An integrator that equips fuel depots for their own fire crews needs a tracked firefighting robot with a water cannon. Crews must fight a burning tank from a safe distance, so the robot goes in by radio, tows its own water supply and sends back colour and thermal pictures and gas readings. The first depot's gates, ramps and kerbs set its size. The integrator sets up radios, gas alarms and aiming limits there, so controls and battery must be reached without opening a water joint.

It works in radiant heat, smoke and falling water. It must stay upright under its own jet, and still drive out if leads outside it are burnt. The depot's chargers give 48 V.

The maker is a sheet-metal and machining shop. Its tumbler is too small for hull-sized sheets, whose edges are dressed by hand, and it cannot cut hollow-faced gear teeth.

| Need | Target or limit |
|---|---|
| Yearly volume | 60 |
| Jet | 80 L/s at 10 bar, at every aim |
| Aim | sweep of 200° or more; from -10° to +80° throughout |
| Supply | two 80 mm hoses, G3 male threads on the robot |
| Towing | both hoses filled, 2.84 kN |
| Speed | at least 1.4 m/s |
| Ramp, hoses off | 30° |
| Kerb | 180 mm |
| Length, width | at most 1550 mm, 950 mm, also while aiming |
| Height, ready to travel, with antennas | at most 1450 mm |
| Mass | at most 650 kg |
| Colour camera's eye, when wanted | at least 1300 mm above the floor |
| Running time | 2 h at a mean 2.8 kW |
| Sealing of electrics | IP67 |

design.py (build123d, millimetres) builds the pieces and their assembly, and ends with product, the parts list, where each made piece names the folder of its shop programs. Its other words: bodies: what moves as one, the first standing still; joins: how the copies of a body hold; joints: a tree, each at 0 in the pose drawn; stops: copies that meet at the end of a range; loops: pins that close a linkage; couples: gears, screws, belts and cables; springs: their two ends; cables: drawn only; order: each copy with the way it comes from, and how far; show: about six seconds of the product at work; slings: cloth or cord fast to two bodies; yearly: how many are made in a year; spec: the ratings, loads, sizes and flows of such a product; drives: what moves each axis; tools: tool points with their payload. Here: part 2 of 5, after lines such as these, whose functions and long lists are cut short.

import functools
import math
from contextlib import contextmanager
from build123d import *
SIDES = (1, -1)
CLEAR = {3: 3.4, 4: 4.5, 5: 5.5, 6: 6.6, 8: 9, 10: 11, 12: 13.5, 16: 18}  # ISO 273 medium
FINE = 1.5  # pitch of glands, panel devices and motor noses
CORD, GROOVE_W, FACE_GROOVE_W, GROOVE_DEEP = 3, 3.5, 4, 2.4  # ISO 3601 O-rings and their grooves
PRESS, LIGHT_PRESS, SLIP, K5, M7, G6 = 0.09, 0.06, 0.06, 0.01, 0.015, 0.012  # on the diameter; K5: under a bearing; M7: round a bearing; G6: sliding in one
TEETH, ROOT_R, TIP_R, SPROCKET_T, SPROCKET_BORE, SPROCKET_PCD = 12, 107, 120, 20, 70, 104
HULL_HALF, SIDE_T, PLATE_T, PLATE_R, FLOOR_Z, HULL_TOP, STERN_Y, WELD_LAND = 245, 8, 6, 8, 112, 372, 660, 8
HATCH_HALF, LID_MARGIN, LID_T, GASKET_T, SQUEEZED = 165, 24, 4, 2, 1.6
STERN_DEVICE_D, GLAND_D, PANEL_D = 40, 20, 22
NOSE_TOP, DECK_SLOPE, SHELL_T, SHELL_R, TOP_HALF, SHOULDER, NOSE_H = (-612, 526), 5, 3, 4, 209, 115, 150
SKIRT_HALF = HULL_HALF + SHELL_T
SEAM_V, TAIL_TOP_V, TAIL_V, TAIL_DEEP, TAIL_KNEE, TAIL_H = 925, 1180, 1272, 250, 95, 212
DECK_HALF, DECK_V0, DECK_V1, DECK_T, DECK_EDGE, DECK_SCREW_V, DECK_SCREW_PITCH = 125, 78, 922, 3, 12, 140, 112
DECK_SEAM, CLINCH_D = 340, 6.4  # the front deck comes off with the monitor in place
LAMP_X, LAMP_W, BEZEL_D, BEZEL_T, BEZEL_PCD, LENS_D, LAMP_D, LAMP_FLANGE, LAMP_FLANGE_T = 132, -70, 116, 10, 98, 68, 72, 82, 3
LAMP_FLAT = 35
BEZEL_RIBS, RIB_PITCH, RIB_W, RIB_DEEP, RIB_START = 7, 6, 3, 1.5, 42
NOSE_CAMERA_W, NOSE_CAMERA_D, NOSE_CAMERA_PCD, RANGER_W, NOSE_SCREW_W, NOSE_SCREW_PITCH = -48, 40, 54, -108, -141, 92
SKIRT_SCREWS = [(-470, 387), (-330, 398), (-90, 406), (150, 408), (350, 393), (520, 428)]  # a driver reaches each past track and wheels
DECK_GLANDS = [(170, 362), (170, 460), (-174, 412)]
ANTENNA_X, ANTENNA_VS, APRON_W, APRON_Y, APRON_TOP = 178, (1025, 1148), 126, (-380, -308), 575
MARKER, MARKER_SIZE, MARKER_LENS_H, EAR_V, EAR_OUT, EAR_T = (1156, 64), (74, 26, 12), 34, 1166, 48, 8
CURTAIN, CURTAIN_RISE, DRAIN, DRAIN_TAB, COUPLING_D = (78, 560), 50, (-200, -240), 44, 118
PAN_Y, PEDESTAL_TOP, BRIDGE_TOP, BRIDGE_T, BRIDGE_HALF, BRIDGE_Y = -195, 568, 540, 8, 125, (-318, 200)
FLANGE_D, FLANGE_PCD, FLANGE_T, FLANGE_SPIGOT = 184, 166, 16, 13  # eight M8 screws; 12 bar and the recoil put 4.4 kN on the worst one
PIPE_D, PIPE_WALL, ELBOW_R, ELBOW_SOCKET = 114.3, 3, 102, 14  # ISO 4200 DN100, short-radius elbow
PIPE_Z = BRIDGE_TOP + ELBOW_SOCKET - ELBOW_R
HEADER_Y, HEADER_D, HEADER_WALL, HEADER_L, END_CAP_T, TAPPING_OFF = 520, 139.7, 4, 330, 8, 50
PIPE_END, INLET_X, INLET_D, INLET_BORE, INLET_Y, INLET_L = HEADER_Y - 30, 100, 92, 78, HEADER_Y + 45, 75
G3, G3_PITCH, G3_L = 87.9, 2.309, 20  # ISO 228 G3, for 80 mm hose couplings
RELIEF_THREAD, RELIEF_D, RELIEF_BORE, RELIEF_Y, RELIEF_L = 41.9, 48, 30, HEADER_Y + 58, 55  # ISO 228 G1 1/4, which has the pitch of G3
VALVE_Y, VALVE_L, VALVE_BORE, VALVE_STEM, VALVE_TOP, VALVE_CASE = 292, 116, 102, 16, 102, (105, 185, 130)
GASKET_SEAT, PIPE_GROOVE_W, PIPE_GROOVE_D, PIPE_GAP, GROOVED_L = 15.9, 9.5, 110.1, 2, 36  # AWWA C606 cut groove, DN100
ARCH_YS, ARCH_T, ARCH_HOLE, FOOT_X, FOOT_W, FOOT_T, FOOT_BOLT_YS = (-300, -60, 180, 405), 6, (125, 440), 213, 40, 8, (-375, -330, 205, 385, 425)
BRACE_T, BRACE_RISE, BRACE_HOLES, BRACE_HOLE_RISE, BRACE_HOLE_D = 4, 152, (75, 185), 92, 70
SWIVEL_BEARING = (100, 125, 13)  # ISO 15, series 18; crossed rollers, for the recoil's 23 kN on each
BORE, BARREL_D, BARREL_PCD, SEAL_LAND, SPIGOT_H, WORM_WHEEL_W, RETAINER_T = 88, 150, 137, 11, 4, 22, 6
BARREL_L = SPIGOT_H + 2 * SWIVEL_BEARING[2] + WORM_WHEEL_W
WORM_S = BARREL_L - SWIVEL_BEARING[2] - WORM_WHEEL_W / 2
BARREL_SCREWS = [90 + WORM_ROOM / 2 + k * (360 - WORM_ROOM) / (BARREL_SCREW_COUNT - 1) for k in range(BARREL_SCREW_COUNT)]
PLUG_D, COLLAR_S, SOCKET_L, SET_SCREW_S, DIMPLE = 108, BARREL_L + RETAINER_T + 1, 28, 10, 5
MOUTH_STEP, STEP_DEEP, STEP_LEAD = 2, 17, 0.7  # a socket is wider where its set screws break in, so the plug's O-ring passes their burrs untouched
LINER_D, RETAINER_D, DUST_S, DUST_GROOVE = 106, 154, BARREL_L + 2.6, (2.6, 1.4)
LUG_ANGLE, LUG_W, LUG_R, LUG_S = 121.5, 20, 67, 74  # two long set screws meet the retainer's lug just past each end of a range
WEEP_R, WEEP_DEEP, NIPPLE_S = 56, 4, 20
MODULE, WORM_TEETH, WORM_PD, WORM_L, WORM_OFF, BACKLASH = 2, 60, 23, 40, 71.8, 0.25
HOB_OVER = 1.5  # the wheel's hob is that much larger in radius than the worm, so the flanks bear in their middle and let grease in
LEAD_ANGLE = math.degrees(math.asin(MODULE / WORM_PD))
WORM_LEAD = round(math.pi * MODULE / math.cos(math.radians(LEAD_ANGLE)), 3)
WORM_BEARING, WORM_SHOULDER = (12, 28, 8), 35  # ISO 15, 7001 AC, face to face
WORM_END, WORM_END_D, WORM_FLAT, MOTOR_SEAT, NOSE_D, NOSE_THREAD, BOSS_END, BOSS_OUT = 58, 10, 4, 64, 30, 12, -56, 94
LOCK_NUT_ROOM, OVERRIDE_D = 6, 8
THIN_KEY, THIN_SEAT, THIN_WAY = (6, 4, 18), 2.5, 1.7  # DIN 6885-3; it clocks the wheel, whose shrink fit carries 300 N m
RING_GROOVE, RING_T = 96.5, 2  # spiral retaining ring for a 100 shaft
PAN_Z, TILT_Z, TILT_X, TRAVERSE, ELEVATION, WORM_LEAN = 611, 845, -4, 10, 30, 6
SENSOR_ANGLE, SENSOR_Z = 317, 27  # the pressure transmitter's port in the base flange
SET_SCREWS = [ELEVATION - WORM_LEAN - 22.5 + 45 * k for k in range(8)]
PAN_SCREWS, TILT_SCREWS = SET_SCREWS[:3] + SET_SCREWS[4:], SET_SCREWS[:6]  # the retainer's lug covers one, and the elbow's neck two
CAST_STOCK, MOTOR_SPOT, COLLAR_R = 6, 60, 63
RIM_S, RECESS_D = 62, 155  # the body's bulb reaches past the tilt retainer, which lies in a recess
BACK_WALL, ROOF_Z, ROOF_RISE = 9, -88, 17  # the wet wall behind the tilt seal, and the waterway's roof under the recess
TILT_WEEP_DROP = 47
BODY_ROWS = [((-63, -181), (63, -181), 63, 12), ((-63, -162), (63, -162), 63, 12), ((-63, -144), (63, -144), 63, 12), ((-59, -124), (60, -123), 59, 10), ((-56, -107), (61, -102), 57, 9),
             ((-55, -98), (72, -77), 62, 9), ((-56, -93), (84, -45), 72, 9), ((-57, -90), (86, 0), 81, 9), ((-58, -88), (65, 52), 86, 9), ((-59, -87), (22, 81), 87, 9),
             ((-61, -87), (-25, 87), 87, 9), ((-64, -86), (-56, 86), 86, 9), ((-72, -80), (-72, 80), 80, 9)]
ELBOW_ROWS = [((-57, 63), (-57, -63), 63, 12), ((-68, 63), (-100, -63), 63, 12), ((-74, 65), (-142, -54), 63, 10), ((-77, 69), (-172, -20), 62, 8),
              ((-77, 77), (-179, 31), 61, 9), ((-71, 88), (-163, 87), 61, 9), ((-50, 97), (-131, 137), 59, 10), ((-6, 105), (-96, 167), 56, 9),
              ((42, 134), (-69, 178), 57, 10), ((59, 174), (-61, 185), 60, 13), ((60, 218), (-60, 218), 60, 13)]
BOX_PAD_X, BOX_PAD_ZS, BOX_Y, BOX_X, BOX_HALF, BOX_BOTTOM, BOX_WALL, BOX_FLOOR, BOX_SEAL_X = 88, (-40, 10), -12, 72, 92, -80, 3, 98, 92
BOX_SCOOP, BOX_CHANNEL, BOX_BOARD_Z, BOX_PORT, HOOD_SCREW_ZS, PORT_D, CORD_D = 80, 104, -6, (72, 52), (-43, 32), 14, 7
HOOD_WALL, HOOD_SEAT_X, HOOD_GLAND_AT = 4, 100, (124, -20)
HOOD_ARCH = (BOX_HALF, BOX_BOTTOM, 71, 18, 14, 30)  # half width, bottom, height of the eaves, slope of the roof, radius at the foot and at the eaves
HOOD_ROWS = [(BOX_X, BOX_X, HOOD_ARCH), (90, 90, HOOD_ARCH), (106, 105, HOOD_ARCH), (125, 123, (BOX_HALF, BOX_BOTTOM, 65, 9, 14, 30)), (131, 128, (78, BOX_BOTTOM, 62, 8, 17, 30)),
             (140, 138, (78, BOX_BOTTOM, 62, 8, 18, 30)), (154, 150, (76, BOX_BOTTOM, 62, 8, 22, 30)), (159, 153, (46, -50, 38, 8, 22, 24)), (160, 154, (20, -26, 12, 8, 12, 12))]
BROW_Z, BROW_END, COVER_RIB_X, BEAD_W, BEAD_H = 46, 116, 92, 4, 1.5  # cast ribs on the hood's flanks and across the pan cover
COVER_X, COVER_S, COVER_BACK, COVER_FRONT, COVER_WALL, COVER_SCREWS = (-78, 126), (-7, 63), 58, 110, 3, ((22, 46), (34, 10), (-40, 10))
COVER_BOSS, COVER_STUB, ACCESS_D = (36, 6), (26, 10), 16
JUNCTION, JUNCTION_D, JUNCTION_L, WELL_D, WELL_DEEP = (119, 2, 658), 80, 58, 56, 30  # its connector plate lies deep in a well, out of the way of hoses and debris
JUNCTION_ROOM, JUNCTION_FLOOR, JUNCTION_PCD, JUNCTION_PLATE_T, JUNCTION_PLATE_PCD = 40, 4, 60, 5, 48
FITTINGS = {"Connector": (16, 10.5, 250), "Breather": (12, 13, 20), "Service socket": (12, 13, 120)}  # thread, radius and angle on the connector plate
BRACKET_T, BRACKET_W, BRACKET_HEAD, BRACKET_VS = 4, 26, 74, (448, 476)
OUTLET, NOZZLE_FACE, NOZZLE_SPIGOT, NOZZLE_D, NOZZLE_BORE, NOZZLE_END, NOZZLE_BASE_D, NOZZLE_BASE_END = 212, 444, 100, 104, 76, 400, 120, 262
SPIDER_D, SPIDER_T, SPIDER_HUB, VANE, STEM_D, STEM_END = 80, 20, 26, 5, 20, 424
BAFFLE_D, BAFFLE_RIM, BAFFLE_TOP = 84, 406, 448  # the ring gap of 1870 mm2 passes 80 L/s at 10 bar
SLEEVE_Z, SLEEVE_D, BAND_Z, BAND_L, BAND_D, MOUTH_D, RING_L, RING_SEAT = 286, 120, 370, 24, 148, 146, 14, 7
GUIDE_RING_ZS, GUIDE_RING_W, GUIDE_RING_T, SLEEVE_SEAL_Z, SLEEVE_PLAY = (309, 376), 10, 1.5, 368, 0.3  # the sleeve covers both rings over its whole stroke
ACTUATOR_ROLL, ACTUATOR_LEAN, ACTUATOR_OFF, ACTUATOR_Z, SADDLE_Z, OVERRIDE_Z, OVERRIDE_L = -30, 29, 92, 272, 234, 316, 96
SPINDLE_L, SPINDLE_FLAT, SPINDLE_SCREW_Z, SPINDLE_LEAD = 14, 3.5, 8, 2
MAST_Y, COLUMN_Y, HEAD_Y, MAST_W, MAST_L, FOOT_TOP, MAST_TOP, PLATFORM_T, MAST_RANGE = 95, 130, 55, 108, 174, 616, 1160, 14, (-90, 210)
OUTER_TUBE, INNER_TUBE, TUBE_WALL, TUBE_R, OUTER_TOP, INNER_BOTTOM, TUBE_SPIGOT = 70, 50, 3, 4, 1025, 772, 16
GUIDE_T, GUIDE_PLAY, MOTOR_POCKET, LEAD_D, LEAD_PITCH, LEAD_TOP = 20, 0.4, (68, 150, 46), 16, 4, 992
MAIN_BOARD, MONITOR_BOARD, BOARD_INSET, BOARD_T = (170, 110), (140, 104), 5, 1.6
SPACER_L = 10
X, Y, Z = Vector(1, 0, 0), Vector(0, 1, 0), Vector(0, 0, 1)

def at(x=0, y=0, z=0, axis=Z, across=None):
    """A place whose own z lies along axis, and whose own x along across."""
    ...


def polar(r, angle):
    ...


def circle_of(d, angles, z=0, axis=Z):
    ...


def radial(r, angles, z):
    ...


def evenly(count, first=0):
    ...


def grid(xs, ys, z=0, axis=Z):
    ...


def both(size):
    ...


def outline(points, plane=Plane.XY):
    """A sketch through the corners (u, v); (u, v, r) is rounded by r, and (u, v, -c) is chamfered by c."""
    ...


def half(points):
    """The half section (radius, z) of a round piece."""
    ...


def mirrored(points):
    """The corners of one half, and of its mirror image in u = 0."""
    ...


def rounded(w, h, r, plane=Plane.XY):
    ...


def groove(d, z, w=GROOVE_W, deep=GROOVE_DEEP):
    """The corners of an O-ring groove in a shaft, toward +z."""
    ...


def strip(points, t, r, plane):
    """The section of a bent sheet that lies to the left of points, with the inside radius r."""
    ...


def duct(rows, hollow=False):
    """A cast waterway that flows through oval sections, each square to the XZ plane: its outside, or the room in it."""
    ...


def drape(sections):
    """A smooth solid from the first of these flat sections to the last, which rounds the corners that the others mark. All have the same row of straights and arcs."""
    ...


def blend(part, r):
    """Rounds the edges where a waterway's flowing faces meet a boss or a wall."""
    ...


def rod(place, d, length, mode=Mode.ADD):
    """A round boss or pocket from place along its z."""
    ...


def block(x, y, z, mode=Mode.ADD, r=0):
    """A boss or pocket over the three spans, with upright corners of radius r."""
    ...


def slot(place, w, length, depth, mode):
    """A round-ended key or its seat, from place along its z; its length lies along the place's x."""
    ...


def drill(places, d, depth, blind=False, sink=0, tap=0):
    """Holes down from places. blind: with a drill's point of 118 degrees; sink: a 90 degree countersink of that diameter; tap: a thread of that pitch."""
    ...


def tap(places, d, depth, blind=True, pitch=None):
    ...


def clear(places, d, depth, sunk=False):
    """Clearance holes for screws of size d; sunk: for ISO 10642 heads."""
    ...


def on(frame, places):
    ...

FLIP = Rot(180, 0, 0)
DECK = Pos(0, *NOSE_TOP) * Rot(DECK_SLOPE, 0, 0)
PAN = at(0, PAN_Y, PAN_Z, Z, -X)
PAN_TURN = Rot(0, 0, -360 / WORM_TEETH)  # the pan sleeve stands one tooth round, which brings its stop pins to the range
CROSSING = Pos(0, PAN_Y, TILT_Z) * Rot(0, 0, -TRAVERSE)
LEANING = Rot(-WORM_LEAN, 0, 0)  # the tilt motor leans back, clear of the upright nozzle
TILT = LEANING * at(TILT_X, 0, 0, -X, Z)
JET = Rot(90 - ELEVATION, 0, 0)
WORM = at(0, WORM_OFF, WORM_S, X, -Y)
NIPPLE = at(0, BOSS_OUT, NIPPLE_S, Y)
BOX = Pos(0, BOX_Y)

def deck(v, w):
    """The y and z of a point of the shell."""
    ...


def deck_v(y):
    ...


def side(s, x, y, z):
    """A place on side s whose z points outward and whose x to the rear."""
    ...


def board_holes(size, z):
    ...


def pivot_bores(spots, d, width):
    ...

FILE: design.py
def make_sprocket():
    with BuildPart() as sprocket:
        with BuildSketch():
            Circle(ROOT_R)
            with PolarLocations(0, TEETH):
                add(outline([(ROOT_R - 6, -17), (TIP_R, -6, 4), (TIP_R, 6, 4), (ROOT_R - 6, 17)]))
        extrude(amount=SPROCKET_T)
        fillet([e for e in sprocket.edges().filter_by(Axis.Z) if abs(math.hypot(e.center().X, e.center().Y) - ROOT_R) < 0.01], 3)
        drill([at(z=SPROCKET_T)], SPROCKET_BORE, SPROCKET_T)
        drill(circle_of(158, evenly(6), SPROCKET_T), 30, SPROCKET_T)  # mud holes
        tap(circle_of(SPROCKET_PCD, evenly(6, 30), SPROCKET_T), 10, SPROCKET_T, blind=False)
    return sprocket.part


# ---------------------------------------------------------------- shell

SHELL_SECTION = mirrored([(SKIRT_HALF, -TAIL_DEEP), (SKIRT_HALF, -SHOULDER), (TOP_HALF, 0)])
FLANK = at(TOP_HALF, 0, 0, (SHOULDER, 0, SKIRT_HALF - TOP_HALF), Y)  # the leaning left side; its y runs up the slope
LEAN = (SKIRT_HALF - TOP_HALF) / SHOULDER
SEAM_DEEP = NOSE_H + SEAM_V * math.tan(math.radians(DECK_SLOPE))
TAIL_SLOPE = at(0, TAIL_TOP_V + 2.5, -2, (0, TAIL_KNEE - 2, TAIL_V - TAIL_TOP_V - 2.5), -X)  # its y runs up the slope
TAIL_SLOPE_L = math.hypot(TAIL_KNEE - 2, TAIL_V - TAIL_TOP_V - 2.5)
MARKERS = [FLANK * Pos(MARKER[0], -MARKER[1]), at(-TOP_HALF, 0, 0, (-SHOULDER, 0, SKIRT_HALF - TOP_HALF), -Y) * Pos(-MARKER[0], -MARKER[1])]
MARKER_TURN = 70
DECK_SCREWS = [*((x, DECK_SCREW_V + k * DECK_SCREW_PITCH) for x in both(DECK_HALF - DECK_EDGE) for k in range(7)), *((x, v) for v in (DECK_V0 + DECK_EDGE, DECK_V1 - DECK_EDGE) for x in (-95, 0, 95))]
BRACKET_SCREWS = [(DECK_HALF - DECK_EDGE, v) for v in BRACKET_VS]  # the rear one is a deck screw too
DECK_SCREWS.append(BRACKET_SCREWS[0])
LAMPS = [at(x, LAMP_W) for x in both(LAMP_X)]
BEZEL_SCREWS = [lamp * p for lamp in LAMPS for p in circle_of(BEZEL_PCD, evenly(4, 45))]
NOSE_SCREWS = grid([k * NOSE_SCREW_PITCH for k in range(-2, 3)], (NOSE_SCREW_W,))


def skirt_screws(first, last):
    return [side(s, SKIRT_HALF, *p) for s in SIDES for p in SKIRT_SCREWS[first:last]]


def make_shell():
    with BuildPart() as shell:
        extrude(strip(SHELL_SECTION, SHELL_T, SHELL_R, Plane.XZ.offset(-SHELL_T)), SEAM_V - SHELL_T, dir=Y)
        extrude(outline([(0, -NOSE_H), (SEAM_V, -SEAM_DEEP), (SEAM_V, -300), (0, -300)], Plane.YZ), 300, both=True, mode=Mode.SUBTRACT)
        block(both(DECK_HALF - 2 * DECK_EDGE - 2), (DECK_V0 + 2 * DECK_EDGE + 2, DECK_V1 - 2 * DECK_EDGE - 2), both(SHELL_T), Mode.SUBTRACT, r=10)
        drill([at(*p) for p in DECK_SCREWS], CLINCH_D, SHELL_T)
        drill([at(*p) for p in DECK_GLANDS], GLAND_D + 0.4, SHELL_T)
        clear(on(DECK.inverse(), skirt_screws(0, 4)), 6, SHELL_T)
    return shell.part


def make_nose_plate():
    corner = SHELL_R + SHELL_T
    with BuildPart() as nose:
        extrude(outline(mirrored([(SKIRT_HALF, -NOSE_H, 2), (SKIRT_HALF, -SHOULDER, corner), (TOP_HALF, 0, corner)])), -SHELL_T)
        for x in both(LAMP_X):
            with BuildSketch(Plane((x, LAMP_W, 0))):
                Circle(LAMP_D / 2 + 0.3)
                split(bisect_by=Plane.YZ.offset(LAMP_FLAT + 0.2), keep=Keep.BOTTOM)
            extrude(amount=-SHELL_T, mode=Mode.SUBTRACT)
        drill(BEZEL_SCREWS, CLINCH_D, SHELL_T)
        drill([at(0, NOSE_CAMERA_W)], NOSE_CAMERA_D + 0.5, SHELL_T)
        clear(on(Pos(0, NOSE_CAMERA_W), circle_of(NOSE_CAMERA_PCD, evenly(4))), 4, SHELL_T)
        drill([at(0, RANGER_W)], PANEL_D + 0.4, SHELL_T)
        clear(NOSE_SCREWS, 5, SHELL_T)
    return nose.part


def make_rear_cover():
    knee = TAIL_KNEE * math.hypot(1, LEAN)
    with BuildPart() as cover:
        extrude(strip(SHELL_SECTION, SHELL_T, SHELL_R, Plane.XZ.offset(-SEAM_V - 1)), TAIL_V - SEAM_V - 1, dir=Y)
        extrude(outline([(SEAM_V, -SEAM_DEEP), (TAIL_V, -TAIL_H), (TAIL_V, -300), (SEAM_V, -300)], Plane.YZ), 300, both=True, mode=Mode.SUBTRACT)
        block(both(TOP_HALF), (TAIL_TOP_V, TAIL_V), (-8, 1), Mode.SUBTRACT)
        slope = Solid.extrude(outline([(TAIL_TOP_V, 9), (TAIL_TOP_V, -10), (TAIL_V, -knee), (TAIL_V + 1, -knee), (TAIL_V + 1, 9)], Plane(FLANK * Pos(0, 0, 1))), Plane(FLANK).z_dir * -9)
        add([slope, slope.mirror(Plane.YZ)], mode=Mode.SUBTRACT)
        drill([at(ANTENNA_X, v) for v in ANTENNA_VS] + MARKERS, GLAND_D + 0.4, SHELL_T)
        clear(on(DECK.inverse(), skirt_screws(4, 6)), 6, SHELL_T)
    return cover.part


TAIL_DEVICES = {"Stop button": TAIL_SLOPE * Pos(0, -TAIL_SLOPE_L / 2), "Drain cock": at(DRAIN[0], TAIL_V, DRAIN[1], Y)}
CURTAIN_NOZZLES = grid(both(CURTAIN[0]), (CURTAIN[1],), DECK_T)


def make_tail_plate():
    widest, top = HULL_HALF - 0.1, TOP_HALF - SHELL_T - 3
    knee = TOP_HALF - SHELL_T - 2 + LEAN * TAIL_KNEE
    inlet_w = (DECK.inverse() * Pos(0, deck(TAIL_V, -TAIL_H)[0], PIPE_Z)).position.Z
    with BuildPart() as tail:
        extrude(strip([(TAIL_V, -TAIL_H), (TAIL_V, -TAIL_KNEE), (TAIL_TOP_V + 2.5, -2)], SHELL_T, SHELL_R, Plane.YZ), widest, both=True)
        for s in SIDES:
            extrude(outline([(s * knee, -TAIL_KNEE + 9), (s * knee, -TAIL_KNEE - 6), (s * widest, -SHOULDER - 8), (s * 260, -SHOULDER - 8), (s * 260, -TAIL_KNEE + 9)], Plane.XZ.offset(-TAIL_V - 1)), 20, mode=Mode.SUBTRACT)
            extrude(outline([(s * top, 1), (s * top, -6), (s * knee, 5 - TAIL_SLOPE_L), (s * 260, 5 - TAIL_SLOPE_L), (s * 260, 1)], Plane(TAIL_SLOPE)), 5, both=True, mode=Mode.SUBTRACT)
        extrude(rounded(2 * INLET_X + COUPLING_D + 6, 2 * COUPLING_D + 6, COUPLING_D / 2 + 3, Plane(at(0, TAIL_V, inlet_w - COUPLING_D / 2, Y))), 5, both=True, mode=Mode.SUBTRACT)
        left, right, foot = DRAIN[0] - DRAIN_TAB / 2, DRAIN[0] + DRAIN_TAB / 2, DRAIN[1] - 18
        extrude(outline([(left, -TAIL_H), (left, foot, 12), (right, foot, 12), (right, -TAIL_H)], Plane.XZ.offset(-TAIL_V)), SHELL_T, dir=-Y)  # the drain cock stands as low as the pipes
        drill(list(TAIL_DEVICES.values()), PANEL_D + 0.4, SHELL_T)
    return tail.part


def make_lashing_ear():  # for handling the cover; the tow eyes of the side plates take the robot's weight
    with BuildPart() as ear:
        extrude(outline([(TOP_HALF + LEAN * 6, -6), (TOP_HALF + LEAN * 36, -36), (TOP_HALF + EAR_OUT, -12, 12), (TOP_HALF + EAR_OUT - 6, 6, 10), (TOP_HALF + 20, 11, 10), (TOP_HALF + 2, 2, 4)]), EAR_T)
        drill([at(TOP_HALF + EAR_OUT / 2 + 3, -7, EAR_T)], 10, EAR_T)
    return ear.part


def deck_half(v0, v1):
    with BuildPart() as plate:
        block(both(DECK_HALF), (v0, v1), (0, DECK_T), r=4)
        rod(at(0, deck_v(PAN_Y)), FLANGE_D + 3, DECK_T, Mode.SUBTRACT)
        block(both(MAST_W / 2 + 1.5), [deck_v(MAST_Y + d * (MAST_L / 2 + 1.5)) for d in SIDES], (0, DECK_T), Mode.SUBTRACT, r=6)
        clear([at(x, v, DECK_T) for x, v in DECK_SCREWS if v0 < v < v1], 5, DECK_T)
    return plate.part


def make_front_deck():
    return deck_half(DECK_V0, DECK_SEAM - 0.5)


def make_rear_deck():
    with BuildPart() as plate:
        add(deck_half(DECK_SEAM + 0.5, DECK_V1))
        drill(CURTAIN_NOZZLES, PANEL_D + 0.4, DECK_T)
    return plate.part


def make_apron():
    front, rear = APRON_Y
    feet = [deck(deck_v(y) + 0.4, DECK_T)[1] for y in (front + DECK_T, rear)]
    with BuildPart() as apron:
        extrude(strip([(rear, feet[1]), (rear, APRON_TOP), (front, APRON_TOP), (front, feet[0])], DECK_T, SHELL_R, Plane.YZ), APRON_W / 2, both=True)
    return apron.part


def make_lamp_bezel():
    lens, seat = LENS_D / 2 + 0.2, LAMP_FLANGE / 2 + 0.3
    with BuildPart() as bezel:
        revolve(half([(seat, 0), (BEZEL_D / 2, 0), (BEZEL_D / 2, BEZEL_T, -2), (lens, BEZEL_T, -3), (lens, LAMP_FLANGE_T), (seat, LAMP_FLANGE_T)]), Axis.Z)
        for s in SIDES:
            for k in range(BEZEL_RIBS):
                extrude(rounded(24, RIB_W, RIB_W / 2, Plane((s * (RIB_START + 12), (k - BEZEL_RIBS // 2) * RIB_PITCH, BEZEL_T))), -RIB_DEEP, mode=Mode.SUBTRACT)
        clear(circle_of(BEZEL_PCD, evenly(4, 45), BEZEL_T), 5, BEZEL_T)
    return bezel.part


# ---------------------------------------------------------------- pipework and bridge

PEDESTAL_H = PEDESTAL_TOP - BRIDGE_TOP
FLANGE_BOLTS = evenly(8, 22.5)
MAST_BOLTS = (both(MAST_W / 2 - 10), both(MAST_L / 2 - 17))


def make_pedestal():
    socket = PIPE_D / 2 + 0.6
    with BuildPart() as ring:
        revolve(half([(socket, 0, -8), (FLANGE_D / 2, 0, -1), (FLANGE_D / 2, PEDESTAL_H, -1), (PLUG_D / 2, PEDESTAL_H, -1), (PLUG_D / 2, ELBOW_SOCKET), (socket, ELBOW_SOCKET)]), Axis.Z)
        tap(circle_of(FLANGE_PCD, FLANGE_BOLTS, PEDESTAL_H), 8, 16)
    return ring.part


def pipe(d, wall, length):
    with BuildSketch() as section:
        Circle(d / 2)
        Circle(d / 2 - wall, mode=Mode.SUBTRACT)
    return section.sketch.moved(Pos(0, 0, -length / 2))


VALVE = at(0, VALVE_Y, PIPE_Z, Y, -X)  # its x runs along the stem, its y up
VALVE_REACH = VALVE_L / 2 + PIPE_GAP + GROOVED_L
MAIN_PIPE_L, HEADER_PIPE_L = VALVE_Y - VALVE_REACH - PAN_Y - ELBOW_R, PIPE_END - VALVE_Y - VALVE_REACH


def make_main_pipe():
    with BuildPart() as tube:
        extrude(pipe(PIPE_D, PIPE_WALL, MAIN_PIPE_L), MAIN_PIPE_L)
    return tube.part


def make_header_pipe():
    with BuildPart() as tube:
        extrude(pipe(PIPE_D, PIPE_WALL, HEADER_PIPE_L), HEADER_PIPE_L)
    return tube.part


def grooved(end):
    """The outside corners of a grooved pipe end at z = end, toward +z."""
    return [*groove(PIPE_D, end - GASKET_SEAT - PIPE_GROOVE_W, PIPE_GROOVE_W, (PIPE_D - PIPE_GROOVE_D) / 2), (PIPE_D / 2, end, -0.5)]


def make_grooved_end():
    with BuildPart() as end:
        revolve(half([(VALVE_BORE / 2, 0, -3), (PIPE_D / 2, 0, -0.5), *grooved(GROOVED_L), (VALVE_BORE / 2, GROOVED_L, -0.5)]), Axis.Z)
    return end.part


def make_header():
    with BuildPart() as tube:
        extrude(pipe(HEADER_D, HEADER_WALL, HEADER_L), HEADER_L)
        rod(at(axis=-X), PIPE_D + 0.2, HEADER_D, Mode.SUBTRACT)
        for z in both(INLET_X):
            rod(at(z=z, axis=X), INLET_D + 0.2, HEADER_D, Mode.SUBTRACT)
        rod(at(axis=X), RELIEF_D + 0.2, HEADER_D, Mode.SUBTRACT)
    return tube.part


def make_end_cap():
    with BuildPart() as cap:
        rod(at(), HEADER_D - 2 * HEADER_WALL - 0.2, END_CAP_T)
        tap([at(TAPPING_OFF, 0, END_CAP_T)], GLAND_D, END_CAP_T, blind=False, pitch=FINE)
    return cap.part


def branch(d, bore, length, thread_d):
    """A stub that is welded into the header and ends in a pipe thread."""
    shoulder, relief = length - G3_L - 5, thread_d / 2 - 1.8
    with BuildPart() as stub:
        revolve(half([(bore / 2, 0, -1), (d / 2, 0, -0.5), (d / 2, shoulder), (relief, shoulder), (relief, shoulder + 5), (thread_d / 2, shoulder + 5), (thread_d / 2, length, -1.6), (bore / 2, length, -0.5)]), Axis.Z)
    return stub.part


def make_inlet():
    return branch(INLET_D, INLET_BORE, INLET_L, G3)


def make_relief_branch():
    return branch(RELIEF_D, RELIEF_BORE, RELIEF_L, RELIEF_THREAD)


def make_bridge_plate():
    with BuildPart() as plate:
        block(both(BRIDGE_HALF), BRIDGE_Y, (0, BRIDGE_T), r=10)
        drill([at(0, PAN_Y, BRIDGE_T)], 160, BRIDGE_T)
        drill(grid((0,), (MAST_Y - 62, MAST_Y + 62), BRIDGE_T), 12, BRIDGE_T)  # they drain the mast's foot
        tap(on(Pos(0, MAST_Y), grid(*MAST_BOLTS, BRIDGE_T)), 6, BRIDGE_T, blind=False)
    return plate.part


ARCH_SOLE = HULL_TOP + FOOT_T
ARCH_KNEE, ARCH_TOP = (FOOT_X + FOOT_W / 2 - BRACE_T, ARCH_SOLE + 30), (BRIDGE_HALF - 10, BRIDGE_TOP - BRIDGE_T)
BRACE_FACE = at(ARCH_KNEE[0], 0, ARCH_KNEE[1], (ARCH_TOP[1] - ARCH_KNEE[1], 0, ARCH_KNEE[0] - ARCH_TOP[0]), Y)  # its y runs up the arches' flank


def make_arch():
    inner = FOOT_X - FOOT_W / 2 + 4
    with BuildPart() as arch:
        extrude(outline(mirrored([(inner - 6, ARCH_SOLE + 5, 2), (inner, ARCH_SOLE), (ARCH_KNEE[0], ARCH_SOLE), (*ARCH_KNEE, SHELL_R), ARCH_TOP])), ARCH_T)
        drill([at(0, PIPE_Z, ARCH_T)], PIPE_D + 0.2, ARCH_T)
        drill(grid(both(ARCH_HOLE[0]), (ARCH_HOLE[1],), ARCH_T), 76, ARCH_T)
    return arch.part


def make_bridge_brace():  # a web over three arches, which takes recoil and hose pull down to the foot
    top = (BRACE_FACE * Pos(0, BRACE_RISE)).position
    with BuildPart() as brace:
        extrude(strip([(top.X, top.Z), ARCH_KNEE, (ARCH_KNEE[0], ARCH_SOLE)], BRACE_T, SHELL_R, Plane.XZ), (ARCH_YS[2] - ARCH_YS[0] + ARCH_T) / 2, both=True)
        drill(on(BRACE_FACE, grid([y for size in BRACE_HOLES for y in both(size)], (BRACE_HOLE_RISE,), BRACE_T)), BRACE_HOLE_D, BRACE_T)
    return brace.part


def make_bridge_foot():
    with BuildPart() as bar:
        block(both(FOOT_W / 2), (FOOT_BOLT_YS[0] - 16, FOOT_BOLT_YS[-1] + 16), (0, FOOT_T), r=5)
        clear(grid((0,), FOOT_BOLT_YS, FOOT_T), 8, FOOT_T)
    return bar.part


# ---------------------------------------------------------------- swivels

SWIVEL_R, SEAT_R = SWIVEL_BEARING[0] / 2, (SWIVEL_BEARING[1] - M7) / 2
WORM_WHEEL_BORE = SWIVEL_BEARING[0] + K5 - PRESS
RACE_R = SWIVEL_BEARING[1] / 2 - 4  # what bears on an outer ring stays outside this
BASE_H = PAN_Z - PEDESTAL_TOP
COLLAR_SCREWS_S = COLLAR_S + SET_SCREW_S
SENSOR_PORT, = radial(BARREL_D / 2, (SENSOR_ANGLE,), SENSOR_Z)


def make_base_flange():
    with BuildPart() as flange:
        revolve(half([(BORE / 2, -FLANGE_SPIGOT, -2), (PLUG_D / 2 - 0.05, -FLANGE_SPIGOT, -1), *groove(PLUG_D - 0.1, -9), (PLUG_D / 2 - 0.05, 0), (FLANGE_D / 2, 0, -1), (FLANGE_D / 2, FLANGE_T, 2),
                      (BARREL_D / 2, FLANGE_T, 1), (BARREL_D / 2, BASE_H), (SEAT_R - 0.03, BASE_H), (SEAT_R - 0.03, BASE_H + SPIGOT_H, -0.5), (RACE_R, BASE_H + SPIGOT_H), (RACE_R, BASE_H),
                      (LINER_D / 2, BASE_H, -0.5), (LINER_D / 2, BASE_H - SEAL_LAND), (BORE / 2, BASE_H - SEAL_LAND)]), Axis.Z)
        clear(circle_of(FLANGE_PCD, FLANGE_BOLTS, FLANGE_T), 8, FLANGE_T)
        tap(circle_of(BARREL_PCD, BARREL_SCREWS, BASE_H), 6, 14)
        drill(radial(BARREL_D / 2, (270,), BASE_H - WEEP_DEEP), 3, BARREL_D / 2 - WEEP_R + 1, blind=True)  # what passes the seal weeps out here, under the bearings
        drill(circle_of(2 * WEEP_R, (270,), BASE_H), 2.5, WEEP_DEEP, blind=True)
        tap([SENSOR_PORT], 10, 12, pitch=1)
        drill([SENSOR_PORT], 4, (BARREL_D - BORE) / 2)
    return flange.part


def make_seal_liner():  # the turning O-ring runs on stainless steel, and enters over a cone
    land, r = SWIVEL_R + 0.1, (LINER_D + PRESS) / 2
    with BuildPart() as liner:
        revolve(half([(land, -SEAL_LAND), (r, -SEAL_LAND, -0.5), (r, 0), (land + 0.8, 0), (land, -2)]), Axis.Z)
    return liner.part


def worm_bore(frame):
    """The blind seat of a worm and its bearings, and the thread for its motor's nose."""
    seat, floor, root, relief = (WORM_BEARING[1] - M7) / 2, -WORM_SHOULDER - WORM_BEARING[2], MOTOR_SEAT - NOSE_THREAD - 1, (NOSE_D - FINE) / 2
    section = half([(0, floor - 3), (seat - 3, floor - 3), (seat - 3, floor), (seat, floor), (seat, root - 4), (relief, root - 4), (relief, root), (NOSE_D / 2, root), (NOSE_D / 2, MOTOR_SEAT + 1), (0, MOTOR_SEAT + 1)])
    add(frame * WORM * Solid.revolve(section, 360, Axis.Z), mode=Mode.SUBTRACT)

def make_pan_housing():
    with BuildPart() as housing:
        with BuildSketch() as plan:
            Circle(BARREL_D / 2)
            add(outline([(BOSS_END, 0), (MOTOR_SEAT, 0), (MOTOR_SEAT, BOSS_OUT, 3), (BOSS_END, BOSS_OUT, 10)]))
            fillet([v for v in plan.vertices() if v.Y > 1 and abs(math.hypot(v.X, v.Y) - BARREL_D / 2) < 0.01], 11)
        extrude(amount=BARREL_L)
        add(Pos(0, 0, BARREL_L / 2) * Solid.revolve(half([(0, -BARREL_L / 2), (SEAT_R + 0.5, -BARREL_L / 2), (SEAT_R, 0.5 - BARREL_L / 2), (SEAT_R, BARREL_L / 2 - 0.5), (SEAT_R + 0.5, BARREL_L / 2), (0, BARREL_L / 2)]), 360, Axis.Z), mode=Mode.SUBTRACT)
        worm_bore(Pos())
        clear(circle_of(BARREL_PCD, BARREL_SCREWS, BARREL_L), 6, BARREL_L)
        tap([at(x, BOSS_OUT, s, Y) for x, s in COVER_SCREWS], 4, 10)
        tap([NIPPLE], 6, 14, blind=False)
    return housing.part


def make_swivel_sleeve():
    plug, step, end, seat = PLUG_D / 2 - 0.05, COLLAR_S + STEP_DEEP - 1, COLLAR_S + SOCKET_L - 1, SWIVEL_R + K5 / 2
    wide, (dust_w, dust_deep) = plug + MOUTH_STEP / 2, DUST_GROOVE
    with BuildPart() as sleeve:
        revolve(half([(BORE / 2, 1 - SEAL_LAND, -1), (seat, 1 - SEAL_LAND, -1), *groove(2 * seat, -7), (seat, SPIGOT_H - RING_T - 0.1), (RING_GROOVE / 2, SPIGOT_H - RING_T - 0.1), (RING_GROOVE / 2, SPIGOT_H),
                      (seat, SPIGOT_H), (seat, BARREL_L), (wide, BARREL_L, -0.5), *groove(2 * wide, DUST_S, dust_w, dust_deep), (wide, step, -0.5), (plug, step),
                      *groove(2 * plug, end - 7), (plug, end, -1), (BORE / 2, end, -1)]), Axis.Z)
        slot(at(SWIVEL_R - THIN_SEAT, 0, WORM_S, X, Z), THIN_KEY[0], THIN_KEY[2], THIN_KEY[1], Mode.SUBTRACT)
        drill(radial(wide, SET_SCREWS, COLLAR_SCREWS_S), 10.2, DIMPLE, blind=True)
    return sleeve.part


WORM_WHEEL_R = WORM_TEETH * WORM_LEAD / math.tau


def tooth_gap():
    """A gap between two involute teeth, which curves round the worm and leans by its lead angle."""
    pressure = math.atan(math.tan(math.radians(20)) / math.cos(math.radians(LEAD_ANGLE)))
    involute = lambda a: math.tan(a) - a
    half_width = lambda r: math.degrees((WORM_LEAD / 2 + BACKLASH) / 2 / WORM_WHEEL_R - involute(pressure) + involute(math.acos(WORM_WHEEL_R * math.cos(pressure) / r)))
    flank, hob = [WORM_WHEEL_R + k * 1.25 * MODULE for k in (-1, 0, 1)], Axis((WORM_OFF + HOB_OVER, 0, 0), Y)
    out, back = ([polar(r, d * half_width(r)) for r in flank[::-d]] for d in (-1, 1))
    section = Face(Wire([Edge.make_three_point_arc(*out), Edge.make_line(out[-1], back[0]), Edge.make_three_point_arc(*back), Edge.make_line(back[-1], out[0])]))
    return Solid.revolve(section.rotate(hob, -60), 120, hob).rotate(Axis.X, -LEAD_ANGLE)


def make_worm_wheel():
    """A gear maker's plunge-hobbed rim: its hollow flanks wrap the worm and bear along lines."""
    face, gap = WORM_WHEEL_W / 2 - 1, tooth_gap()
    with BuildPart() as wheel_:
        rod(at(z=-face), 2 * (WORM_WHEEL_R + MODULE), 2 * face)
        add([Rot(0, 0, a) * gap for a in evenly(WORM_TEETH, 180 / WORM_TEETH)], mode=Mode.SUBTRACT)
        rod(at(z=-WORM_WHEEL_W / 2), PLUG_D, WORM_WHEEL_W)
        pivot_bores([(0, 0)], WORM_WHEEL_BORE, WORM_WHEEL_W)
        block((0, SWIVEL_R + THIN_WAY), both(THIN_KEY[0] / 2), both(WORM_WHEEL_W), Mode.SUBTRACT)
    return wheel_.part


def make_worm():
    tip, root, journal, slope = WORM_PD / 2 + MODULE, WORM_PD / 2 - 1.25 * MODULE, (WORM_BEARING[0] + K5) / 2, math.tan(math.radians(20))
    far, seat_end, gap = (WORM_BEARING[0] - G6) / 2, WORM_SHOULDER + WORM_BEARING[2], lambda r: WORM_LEAD / 4 + (r - WORM_PD / 2) * slope
    with BuildPart() as worm:
        revolve(half([(0, -seat_end), (far, -seat_end, -0.5), (far, -WORM_SHOULDER), (8, -WORM_SHOULDER), (8, -WORM_L / 2, 0.8), (tip, -WORM_L / 2), (tip, WORM_L / 2), (8, WORM_L / 2, 0.8), (8, WORM_SHOULDER),
                      (journal, WORM_SHOULDER), (journal, seat_end + 0.5, -0.5), (WORM_END_D / 2, seat_end + 0.5), (WORM_END_D / 2, WORM_END, -0.5), (0, WORM_END)]), Axis.Z)
        turn = Solid.sweep(half([(root, -gap(root)), (tip + 0.5, -gap(tip + 0.5)), (tip + 0.5, gap(tip + 0.5)), (root, gap(root))]), Wire([Edge.make_helix(WORM_LEAD, WORM_LEAD, WORM_PD / 2)]), is_frenet=True)
        for k in range(-4, 4):
            add(Pos(0, 0, k * WORM_LEAD) * turn, mode=Mode.SUBTRACT, clean=False)
        block((WORM_FLAT, WORM_END_D), both(WORM_END_D), (WORM_END - 12, WORM_END), Mode.SUBTRACT)
    return worm.part


def retainer_section():
    """With a rim, of which only the stop lug is left."""
    bore, r, top = (PLUG_D + MOUTH_STEP) / 2 + 0.25, RETAINER_D / 2, LUG_S - BARREL_L
    return [(RACE_R, 0), (r, 0, -0.5), (r, top), (LUG_R, top), (LUG_R, RETAINER_T), (bore, RETAINER_T, -0.3), (bore, 1.5, -0.7), (RACE_R, 1.5)]


def make_retainer():
    with BuildPart() as ring:
        revolve(half(retainer_section()), Axis.Z)
        with BuildSketch(Plane.XY.offset(RETAINER_T)):
            Circle(RETAINER_D)
            with PolarLocations(RETAINER_D / 2, 1, LUG_ANGLE):
                Rectangle(RETAINER_D / 2, LUG_W, mode=Mode.SUBTRACT)
        extrude(amount=LUG_S, mode=Mode.SUBTRACT)
        clear(circle_of(BARREL_PCD, BARREL_SCREWS, RETAINER_T), 6, RETAINER_T, sunk=True)
    return ring.part


# ---------------------------------------------------------------- monitor

COLLAR = CROSSING.inverse() * PAN * PAN_TURN  # the pan swivel's sleeve, seen from the body
ELBOW_COLLAR = JET.inverse() * TILT  # the tilt swivel, seen from the outlet elbow
NOZZLE = CROSSING * JET
ACTUATOR = Rot(0, 0, ACTUATOR_ROLL)
NOZZLE_SCREWS_Z = OUTLET - SET_SCREW_S
PAD_HOLES = [at(BOX_PAD_X, 0, z, X) for z in BOX_PAD_ZS]
TILT_WEEP = TILT * at(-TILT_WEEP_DROP, BOSS_OUT, SPIGOT_H / 2, Y)


def socket(frame, d, reach=None):
    """A faced mouth, which looks along the frame's z, with the stepped seat for a sealed plug."""
    wide, reach = (d + MOUTH_STEP) / 2, reach or d / 2 + 26
    section = half([(0, -SOCKET_L), (d / 2, -SOCKET_L), (d / 2, -STEP_DEEP - STEP_LEAD), (d / 2 + STEP_LEAD, -STEP_DEEP), (wide, -STEP_DEEP), (wide, -1), (wide + 1, 0),
                    (reach, 0), (reach, 2 * CAST_STOCK), (0, 2 * CAST_STOCK)])
    add(frame * Solid.revolve(section, 360, Axis.Z), mode=Mode.SUBTRACT)


@functools.cache
def body_outside():
    """The monitor body as cast: a collar, a waist and a bulb, with the worm's boss and the pads for the control box."""
    x = TILT_X - WORM_S
    with BuildPart() as body:
        add(duct(BODY_ROWS))
        boss = lambda y, grow, drop: LEANING * outline([(x - 24 - grow, BOSS_END - 2 - drop, 8), (x + 34 + grow, BOSS_END - 2 - drop, 8), (x + 34 + grow, MOTOR_SEAT + 2 + grow, 8), (x - 24 - grow, MOTOR_SEAT + 2 + grow, 8)], Plane.XZ.offset(-y))
        loft([boss(BOSS_OUT, 0, 0), boss(14, 2.5, 11)], ruled=True)
        for z in BOX_PAD_ZS:
            add(Pos(0, 0, z) * Rot(0, 90, 0) * Solid.revolve(half([(0, 70), (15, 70), (12, BOX_PAD_X + 2), (0, BOX_PAD_X + 3.5)]), 360, Axis.Z))
        blend(body.part, 4)
    return body.part


@functools.cache
def body_room():
    """The body's core: the waterway, which passes under the tilt barrel, and the rough bore of the barrel."""
    back, deep, mouth = TILT_X + SEAL_LAND + BACK_WALL, -SEAL_LAND - BACK_WALL - 8, RIM_S + CAST_STOCK
    barrel = [(0, deep), (BORE / 2 - 1, deep), (BORE / 2, 3), (RACE_R, 3, 3), (RACE_R, mouth), (0, mouth)]
    with BuildPart() as room:
        add(duct(BODY_ROWS, hollow=True))
        extrude(outline([(-90, ROOF_Z), (TILT_X - BARREL_L + 12, ROOF_Z, 40), (back, ROOF_Z + ROOF_RISE, 22), (back, 100), (-90, 100)], Plane.XZ), 100, both=True, mode=Mode.SUBTRACT)
        for z in BOX_PAD_ZS:
            add(Pos(0, 0, z) * Rot(0, 90, 0) * Solid.revolve(half([(0, 63), (10, 64, 3), (15, 90), (0, 90)]), 360, Axis.Z), mode=Mode.SUBTRACT)
        blend(room.part, 3)
        add(TILT * Solid.revolve(half(barrel), 360, Axis.Z))
    return room.part


def make_monitor_body():
    land, face, recess = LINER_D / 2, BARREL_L, RECESS_D / 2
    barrel = [(0, -SEAL_LAND), (land, -SEAL_LAND), (land, 0, -0.5), (RACE_R, 0), (RACE_R, SPIGOT_H), (SEAT_R, SPIGOT_H), (SEAT_R, face - 0.5), (SEAT_R + 0.5, face),
              (recess, face), (recess, RIM_S, -0.5), (recess + 12, RIM_S), (recess + 12, RIM_S + 12), (0, RIM_S + 12)]
    with BuildPart() as body:
        add(body_outside())
        add(body_room(), mode=Mode.SUBTRACT)
        add(TILT * Solid.revolve(half(barrel), 360, Axis.Z), mode=Mode.SUBTRACT)
        socket(COLLAR * Pos(0, 0, COLLAR_S) * FLIP, PLUG_D)
        rod(TILT * WORM * Pos(0, 0, MOTOR_SEAT), MOTOR_SPOT, 30, Mode.SUBTRACT)
        worm_bore(TILT)
        block((BOX_PAD_X, BOX_PAD_X + 10), both(30), (-70, 40), Mode.SUBTRACT)
        tap(on(TILT, circle_of(BARREL_PCD, BARREL_SCREWS, face)), 6, 12)
        tap(PAD_HOLES, 6, 12)
        tap([TILT * NIPPLE], 6, 14, blind=False)
        drill([TILT_WEEP], 6, BOSS_OUT - 30, blind=True)  # what passes the seal weeps out here, in front of the bearings
        tap(on(COLLAR, radial(COLLAR_R + 1, PAN_SCREWS, COLLAR_SCREWS_S)), 10, 12, blind=False)
    return body.part


@functools.cache
def elbow_room():
    """The elbow's core: the waterway, less a lip that carries the collar's seat past its O-ring."""
    bore, deep = PLUG_D / 2 - 3, -SOCKET_L - 3
    with BuildPart() as room:
        add(duct(ELBOW_ROWS, hollow=True))
        add(ELBOW_COLLAR * Pos(0, 0, COLLAR_S) * FLIP * Solid.revolve(half([(bore - 0.5, 12), (bore - 0.5, deep, 3), (68, deep, 10), (82, -12), (68, 12)]), 360, Axis.Z), mode=Mode.SUBTRACT)
    return room.part


def make_outlet_elbow():
    """A bend out of the tilt barrel, and a swan neck back over the pan axis."""
    with BuildPart() as elbow:
        add(duct(ELBOW_ROWS))
        add(elbow_room(), mode=Mode.SUBTRACT)
        socket(ELBOW_COLLAR * Pos(0, 0, COLLAR_S) * FLIP, PLUG_D, 68)
        socket(at(z=OUTLET), NOZZLE_SPIGOT)
        tap(on(ELBOW_COLLAR, radial(COLLAR_R + 1, TILT_SCREWS, COLLAR_SCREWS_S)), 10, 12, blind=False)
        tap(radial(NOZZLE_BASE_D / 2 + 1, evenly(4, 45), NOZZLE_SCREWS_Z), 10, 13, blind=False)
    return elbow.part


NOZZLE_START = OUTLET - SOCKET_L + 1
SADDLE_SCREWS = on(ACTUATOR, radial(NOZZLE_BASE_D / 2, both(36), SADDLE_Z))


def make_nozzle_body():
    spigot, step, r, bore = NOZZLE_SPIGOT / 2 - 0.05, OUTLET - STEP_DEEP + 1, NOZZLE_D / 2, NOZZLE_BORE / 2
    wide, (rear, front) = spigot + MOUTH_STEP / 2, (groove(NOZZLE_D, z, GUIDE_RING_W, GUIDE_RING_T - 0.1) for z in GUIDE_RING_ZS)
    with BuildPart() as body:
        revolve(half([(SPIDER_D / 2, NOZZLE_START, -0.5), (spigot, NOZZLE_START, -1), *groove(2 * spigot, NOZZLE_START + 3), (spigot, step), (wide, step, -0.5), (wide, OUTLET), (NOZZLE_BASE_D / 2, OUTLET, -0.5),
                      (NOZZLE_BASE_D / 2, NOZZLE_BASE_END, -3), (r, NOZZLE_BASE_END), *rear, *groove(NOZZLE_D, SLEEVE_SEAL_Z), *front, (r, NOZZLE_END, -1),
                      (bore + 10, NOZZLE_END), (bore, NOZZLE_END - 10), (bore, NOZZLE_START + SPIDER_T), (SPIDER_D / 2, NOZZLE_START + SPIDER_T)]), Axis.Z)
        drill(radial(wide, evenly(4, 45), NOZZLE_SCREWS_Z), 10.2, DIMPLE, blind=True)
        tap(SADDLE_SCREWS, 5, 12)
    return body.part


def make_spider():
    with BuildPart() as spider:
        revolve(half([(0, 0), ((SPIDER_D + PRESS) / 2, 0, -0.5), ((SPIDER_D + PRESS) / 2, SPIDER_T, -1), (0, SPIDER_T)]), Axis.Z)
        with BuildSketch() as windows:
            Circle(NOZZLE_BORE / 2 - 1)
            Circle(SPIDER_HUB / 2, mode=Mode.SUBTRACT)
            Rectangle(SPIDER_D, VANE, mode=Mode.SUBTRACT)
            Rectangle(VANE, SPIDER_D, mode=Mode.SUBTRACT)
            fillet(windows.vertices(), 4.5)
        extrude(amount=SPIDER_T, mode=Mode.SUBTRACT)
        tap([at(z=SPIDER_T)], 12, SPIDER_T, blind=False)
    return spider.part


STEM_Z = NOZZLE_START + SPIDER_T


def make_stem():
    with BuildPart() as stem:
        revolve(half([(0, NOZZLE_START), (6, NOZZLE_START, -1.2), (6, STEM_Z - 4), (4.7, STEM_Z - 4), (4.7, STEM_Z), (STEM_D / 2, STEM_Z, -0.5), (STEM_D / 2, STEM_END, -1), (0, STEM_END)]), Axis.Z)
        tap([at(z=STEM_END)], 10, 19)
    return stem.part


def make_baffle():
    r, seat = BAFFLE_D / 2, STEM_D / 2 + 0.05
    with BuildPart() as baffle:
        revolve(half([(seat, BAFFLE_RIM - r + 14), (14, BAFFLE_RIM - r + 14), (r, BAFFLE_RIM), (r, BAFFLE_TOP - 12, 5), (20, BAFFLE_TOP - 7), (17, BAFFLE_TOP, 3), (CLEAR[10] / 2, BAFFLE_TOP), (CLEAR[10] / 2, STEM_END), (seat, STEM_END)]), Axis.Z)
    return baffle.part


RING_Z, RING_PINS = NOZZLE_FACE - RING_L, evenly(3, 60)


def make_pattern_sleeve():
    bore, seat = (NOZZLE_D + SLEEVE_PLAY) / 2, MOUTH_D / 2 - 4
    with BuildPart() as sleeve:
        revolve(half([(bore, SLEEVE_Z, -1), (SLEEVE_D / 2 - 1, SLEEVE_Z, -3), (SLEEVE_D / 2 - 1, BAND_Z - 1), ((SLEEVE_D + PRESS) / 2, BAND_Z), ((SLEEVE_D + PRESS) / 2, BAND_Z + BAND_L), (MOUTH_D / 2, BAND_Z + BAND_L, -1),
                      (MOUTH_D / 2, RING_Z, -0.5), (seat + PRESS / 2, RING_Z), (seat + PRESS / 2, RING_Z + RING_SEAT, -0.5), (seat - 7, RING_Z + RING_SEAT), (seat - 7, RING_Z - 14), (bore, RING_Z - 20)]), Axis.Z)
        drill(radial(SLEEVE_D / 2, (0,), BAND_Z + BAND_L / 2), 8.2, 3.2, blind=True)  # the actuator's screw pins the band
        drill(radial(seat, RING_PINS, RING_Z + RING_SEAT / 2), 3, 5.2, blind=True)
    return sleeve.part


def make_actuator_band():
    with BuildPart() as ring:
        revolve(half([(SLEEVE_D / 2, 0, -0.5), (BAND_D / 2, 0, -3), (BAND_D / 2, BAND_L, -1), (SLEEVE_D / 2, BAND_L, -1)]), Axis.Z)
        tap(radial(BAND_D / 2, (0,), BAND_L / 2), 8, (BAND_D - SLEEVE_D) / 2, blind=False)
    return ring.part


def make_front_ring():
    seat = MOUTH_D / 2 - 4
    with BuildPart() as ring:
        revolve(half([(seat, 0, -0.5), (BAND_D / 2, 0, -0.5), (BAND_D / 2, RING_L, -1), (BAND_D / 2 - 3, RING_L), (seat - 7, RING_SEAT + 1), (seat - 7, RING_SEAT), (seat, RING_SEAT)]), Axis.Z)
        drill(radial(BAND_D / 2, RING_PINS, RING_SEAT / 2), 3, BAND_D / 2 - seat)
    return ring.part


def make_override_stem():
    """It turns the actuator's screw by hand."""
    with BuildPart() as stem:
        revolve(half([(0, 0.5), (8, 0.5, -0.5), (8, OVERRIDE_L - 10, 2), (16, OVERRIDE_L - 7), (16, OVERRIDE_L, -1.5), (0, OVERRIDE_L)]), Axis.Z)
        drill([at(z=0.5, axis=-Z)], OVERRIDE_D, SPINDLE_L, blind=True)
        tap(radial(8, (0,), SPINDLE_SCREW_Z), 4, 4, blind=False)
    return stem.part


BOX_BOARD = at(BOX_FLOOR + SPACER_L, 0, BOX_BOARD_Z, X)
HOOD_SCREWS = [at(BOX_X + 13, s * BOX_HALF, z, Y * s) for s in SIDES for z in HOOD_SCREW_ZS]
HOOD_GLAND = at(*HOOD_GLAND_AT, BOX_BOTTOM, -Z)
BOX_PORTS = [at(BOX_FLOOR, y, BOX_PORT[1], X) for y in both(BOX_PORT[0])]


def box_section(less, x, arch=HOOD_ARCH):
    """A three-centred arch on upright sides, less a wall."""
    wide, bottom, eaves, slope, foot_r, eaves_r = arch
    slope = math.radians(slope)
    crown = (0, eaves + wide * math.tan(slope) - less / math.cos(slope), (wide - eaves_r) / math.sin(slope) + eaves_r - less)
    flank = [(wide - less, bottom + less, foot_r - less), (wide - less, eaves - less * math.tan(math.pi / 4 - slope / 2), eaves_r - less)]
    return outline([*flank, crown, *mirrored(flank)[2:]], Plane.YZ.offset(x))


def hood_shape(less=0):
    """The hood as a solid, less a wall: an arched skirt that falls away to a narrower dome."""
    with BuildPart() as shape:
        add(drape([box_section(less, inside if less else outside, arch) for outside, inside, arch in HOOD_ROWS]))
        if not less:
            extrude(rounded(2 * (BOX_HALF + BEAD_H), BEAD_W, 1.2, Plane(at(BOX_X, 0, BROW_Z, X))), BROW_END - BOX_X)
    return shape.part


def hood_casting():
    with BuildPart() as casting:
        add(hood_shape())
        add(hood_shape(HOOD_WALL), mode=Mode.SUBTRACT)
        rod(at(0, -BOX_Y, 0, -Z), 2 * BOX_SCOOP, BOX_HALF, Mode.SUBTRACT)
    return casting.part


def make_box_base():
    with BuildPart() as base:
        extrude(box_section(BOX_WALL + 0.3, BOX_X), BOX_FLOOR - BOX_X, dir=X)
        block((BOX_X, BOX_PAD_X), [y - BOX_Y for y in both(BOX_CHANNEL / 2)], both(BOX_HALF), Mode.SUBTRACT)
        extrude(box_section(0, BOX_SEAL_X) - box_section(BOX_WALL + GROOVE_DEEP, BOX_SEAL_X), FACE_GROOVE_W, dir=X, mode=Mode.SUBTRACT)
        clear([BOX.inverse() * p * Pos(0, 0, BOX_FLOOR - BOX_PAD_X) for p in PAD_HOLES], 6, BOX_FLOOR - BOX_PAD_X)
        tap(on(BOX_BOARD, board_holes(MONITOR_BOARD, -SPACER_L)), 3, 7)
        tap([p * Pos(0, 0, -BOX_WALL - 0.3) for p in HOOD_SCREWS], 4, 10)
        drill(BOX_PORTS, PORT_D, BOX_FLOOR - BOX_X)
    return base.part


def make_box_hood():
    with BuildPart() as hood:
        add(hood_casting())
        extrude(box_section(BOX_WALL, BOX_X), HOOD_SEAT_X - BOX_X, dir=X, mode=Mode.SUBTRACT)  # the milled seat of the seal
        clear(HOOD_SCREWS, 4, BOX_WALL)
        drill([HOOD_GLAND], GLAND_D + 0.5, HOOD_WALL)
    return hood.part


COVER_HOLES = [at(x, COVER_FRONT, s, Y) for x, s in COVER_SCREWS]
COVER_PORT = at(-52, COVER_FRONT + COVER_BOSS[1], 40, Y)
PAN_GLAND, FEED_GLAND = (at(COVER_X[0], 88, s, -X) for s in (13, 43))


def cover_section(less):
    (x0, x1), (z0, z1) = COVER_X, COVER_S
    r = (z1 - z0) / 2 - less
    return outline([(x0 + less, z0 + less, 6 - less), (x1 - less, z0 + less, r), (x1 - less, z1 - less, r), (x0 + less, z1 - less, 6 - less)], Plane.XZ.offset(-COVER_BACK))


def cover_shape():
    """The pan cover as a solid, with its rib, the boss of the cord's socket and the stub round the grease nipple."""
    with BuildPart() as shape:
        extrude(cover_section(0), COVER_FRONT - COVER_BACK, dir=Y)
        fillet(shape.edges().group_by(Axis.Y)[-1], 4)
        extrude(rounded(BEAD_W, COVER_S[1] - COVER_S[0] - 14, 1.5, Plane(at(COVER_RIB_X, COVER_FRONT, sum(COVER_S) / 2, Y))), BEAD_H, taper=15)
        rod(COVER_PORT * FLIP, *COVER_BOSS)
        rod(at(0, COVER_FRONT, NIPPLE_S, Y), *COVER_STUB)
        face = shape.faces().filter_by_position(Axis.Y, COVER_FRONT - 0.01, COVER_FRONT + 0.01)[0]
        fillet([e for w in face.inner_wires() for e in w.edges()], 0.8)
    return shape.part


def cover_casting():
    with BuildPart() as room:
        extrude(cover_section(COVER_WALL), COVER_FRONT - COVER_BACK - COVER_WALL, dir=Y)
        fillet(room.edges().group_by(Axis.Y)[-1], 1)
    with BuildPart() as casting:
        add(cover_shape())
        add(room.part, mode=Mode.SUBTRACT)
        rod(at(z=-20), RETAINER_D + 4, 100, Mode.SUBTRACT)
        for p in COVER_HOLES:
            rod(p * FLIP, 10, COVER_FRONT - BOSS_OUT)
        rod(NIPPLE, ACCESS_D - 2, 30, Mode.SUBTRACT)
        rod(COVER_PORT * FLIP, PANEL_D - 4, 12, Mode.SUBTRACT)
    return casting.part


def make_pan_cover():
    with BuildPart() as cover:
        add(cover_casting())
        clear(COVER_HOLES, 4, COVER_FRONT - BOSS_OUT)
        tap([COVER_PORT], PANEL_D, COVER_BOSS[1] + COVER_WALL, blind=False, pitch=FINE)
        drill([PAN_GLAND, FEED_GLAND], GLAND_D + 0.5, COVER_WALL)
        drill([at(0, COVER_FRONT + COVER_STUB[1], NIPPLE_S, Y)], ACCESS_D, COVER_STUB[1] + COVER_WALL)
        drill([at(COVER_X[1], WORM_OFF, WORM_S, X)], ACCESS_D, COVER_WALL + 1)  # a socket reaches the motor's override
    return cover.part


WELL_Z = JUNCTION_L - WELL_DEEP
WELL_SCREWS, JUNCTION_SCREWS = evenly(3, FITTINGS["Connector"][2] + 60), evenly(3, 90)


def make_junction_box():
    r, well, room, hole = JUNCTION_D / 2, WELL_D / 2, JUNCTION_ROOM / 2, GLAND_D / 2 + 0.2
    with BuildPart() as box:
        revolve(half([(hole, 0), (r, 0, -1), (r, JUNCTION_L, 7), (well, JUNCTION_L, 3), (well, WELL_Z), (room, WELL_Z, -0.5), (room, JUNCTION_FLOOR), (hole, JUNCTION_FLOOR)]), Axis.Z)
        tap(circle_of(JUNCTION_PCD, JUNCTION_SCREWS, 0, -Z), 4, 10)
        tap(circle_of(JUNCTION_PLATE_PCD, WELL_SCREWS, WELL_Z), 3, 8)
    return box.part


def well_disc(t):
    with BuildPart() as disc:
        rod(at(), WELL_D - 1, t)
        clear(circle_of(JUNCTION_PLATE_PCD, WELL_SCREWS, t), 3, t)
    return disc.part


def make_junction_gasket():
    with BuildPart() as gasket_:
        add(well_disc(GASKET_T))
        drill([at(z=GASKET_T)], JUNCTION_ROOM, GASKET_T)
    return gasket_.part


def make_connector_plate():
    with BuildPart() as plate:
        add(well_disc(JUNCTION_PLATE_T))
        for d, r, angle in FITTINGS.values():
            tap([at(*polar(r, angle), JUNCTION_PLATE_T)], d, JUNCTION_PLATE_T, blind=False, pitch=FINE)
    return plate.part


def make_junction_bracket():  # it stands on the rear deck's edge
    (x, y, z), r = Vector(JUNCTION) + Y * PAN_Y, BRACKET_HEAD / 2
    heel, toe = (deck(v, DECK_T) for v in (deck_v(y + DECK_T * math.sin(math.radians(DECK_SLOPE))), BRACKET_VS[1] + DECK_EDGE))
    inner, outer = (DECK_HALF - DECK_EDGE - size for size in both(BRACKET_W / 2))
    with BuildPart() as bracket:
        extrude(strip([(y, z + JUNCTION_D), heel, toe], BRACKET_T, SHELL_R, Plane.YZ), 2 * x, dir=X)
        face = [(inner, 0), (outer, 0), (outer, z - 52, 10), (x + r, z - 22, 16), (x + r, z + r, r), (x - r, z + r, r), (x - r, z - 22, 16), (inner, z - 42, 10)]
        extrude(outline(face, Plane.XZ.offset(-y)), 100, both=True, mode=Mode.INTERSECT)
        clear([DECK * Pos(*p, DECK_T + BRACKET_T) for p in BRACKET_SCREWS], 5, BRACKET_T)
        clear(on(at(x, y, z, -Y), circle_of(JUNCTION_PCD, JUNCTION_SCREWS)), 4, BRACKET_T)
        drill([at(x, y, z, -Y)], GLAND_D + 12, BRACKET_T)
    return bracket.part


# ---------------------------------------------------------------- mast

FOOT_H, COLUMN, SERVO = FOOT_TOP - BRIDGE_TOP, COLUMN_Y - MAST_Y, HEAD_Y - MAST_Y
OUTER_BORE, INNER_BORE = OUTER_TUBE - 2 * TUBE_WALL, INNER_TUBE - 2 * TUBE_WALL
PLATFORM_Z = MAST_TOP - PLATFORM_T
MAST_MOTOR_SCREWS = grid(both(24), (COLUMN - 40,), MOTOR_POCKET[2], -Z) + grid(both(24), (COLUMN + 30,), MOTOR_POCKET[2], -Z)
SUPPORT_SCREWS = (both(22), both(22))


def flank_screws(width, z, ys=(0,)):
    return [at(s * width / 2, y, z, X * s) for s in SIDES for y in ys]
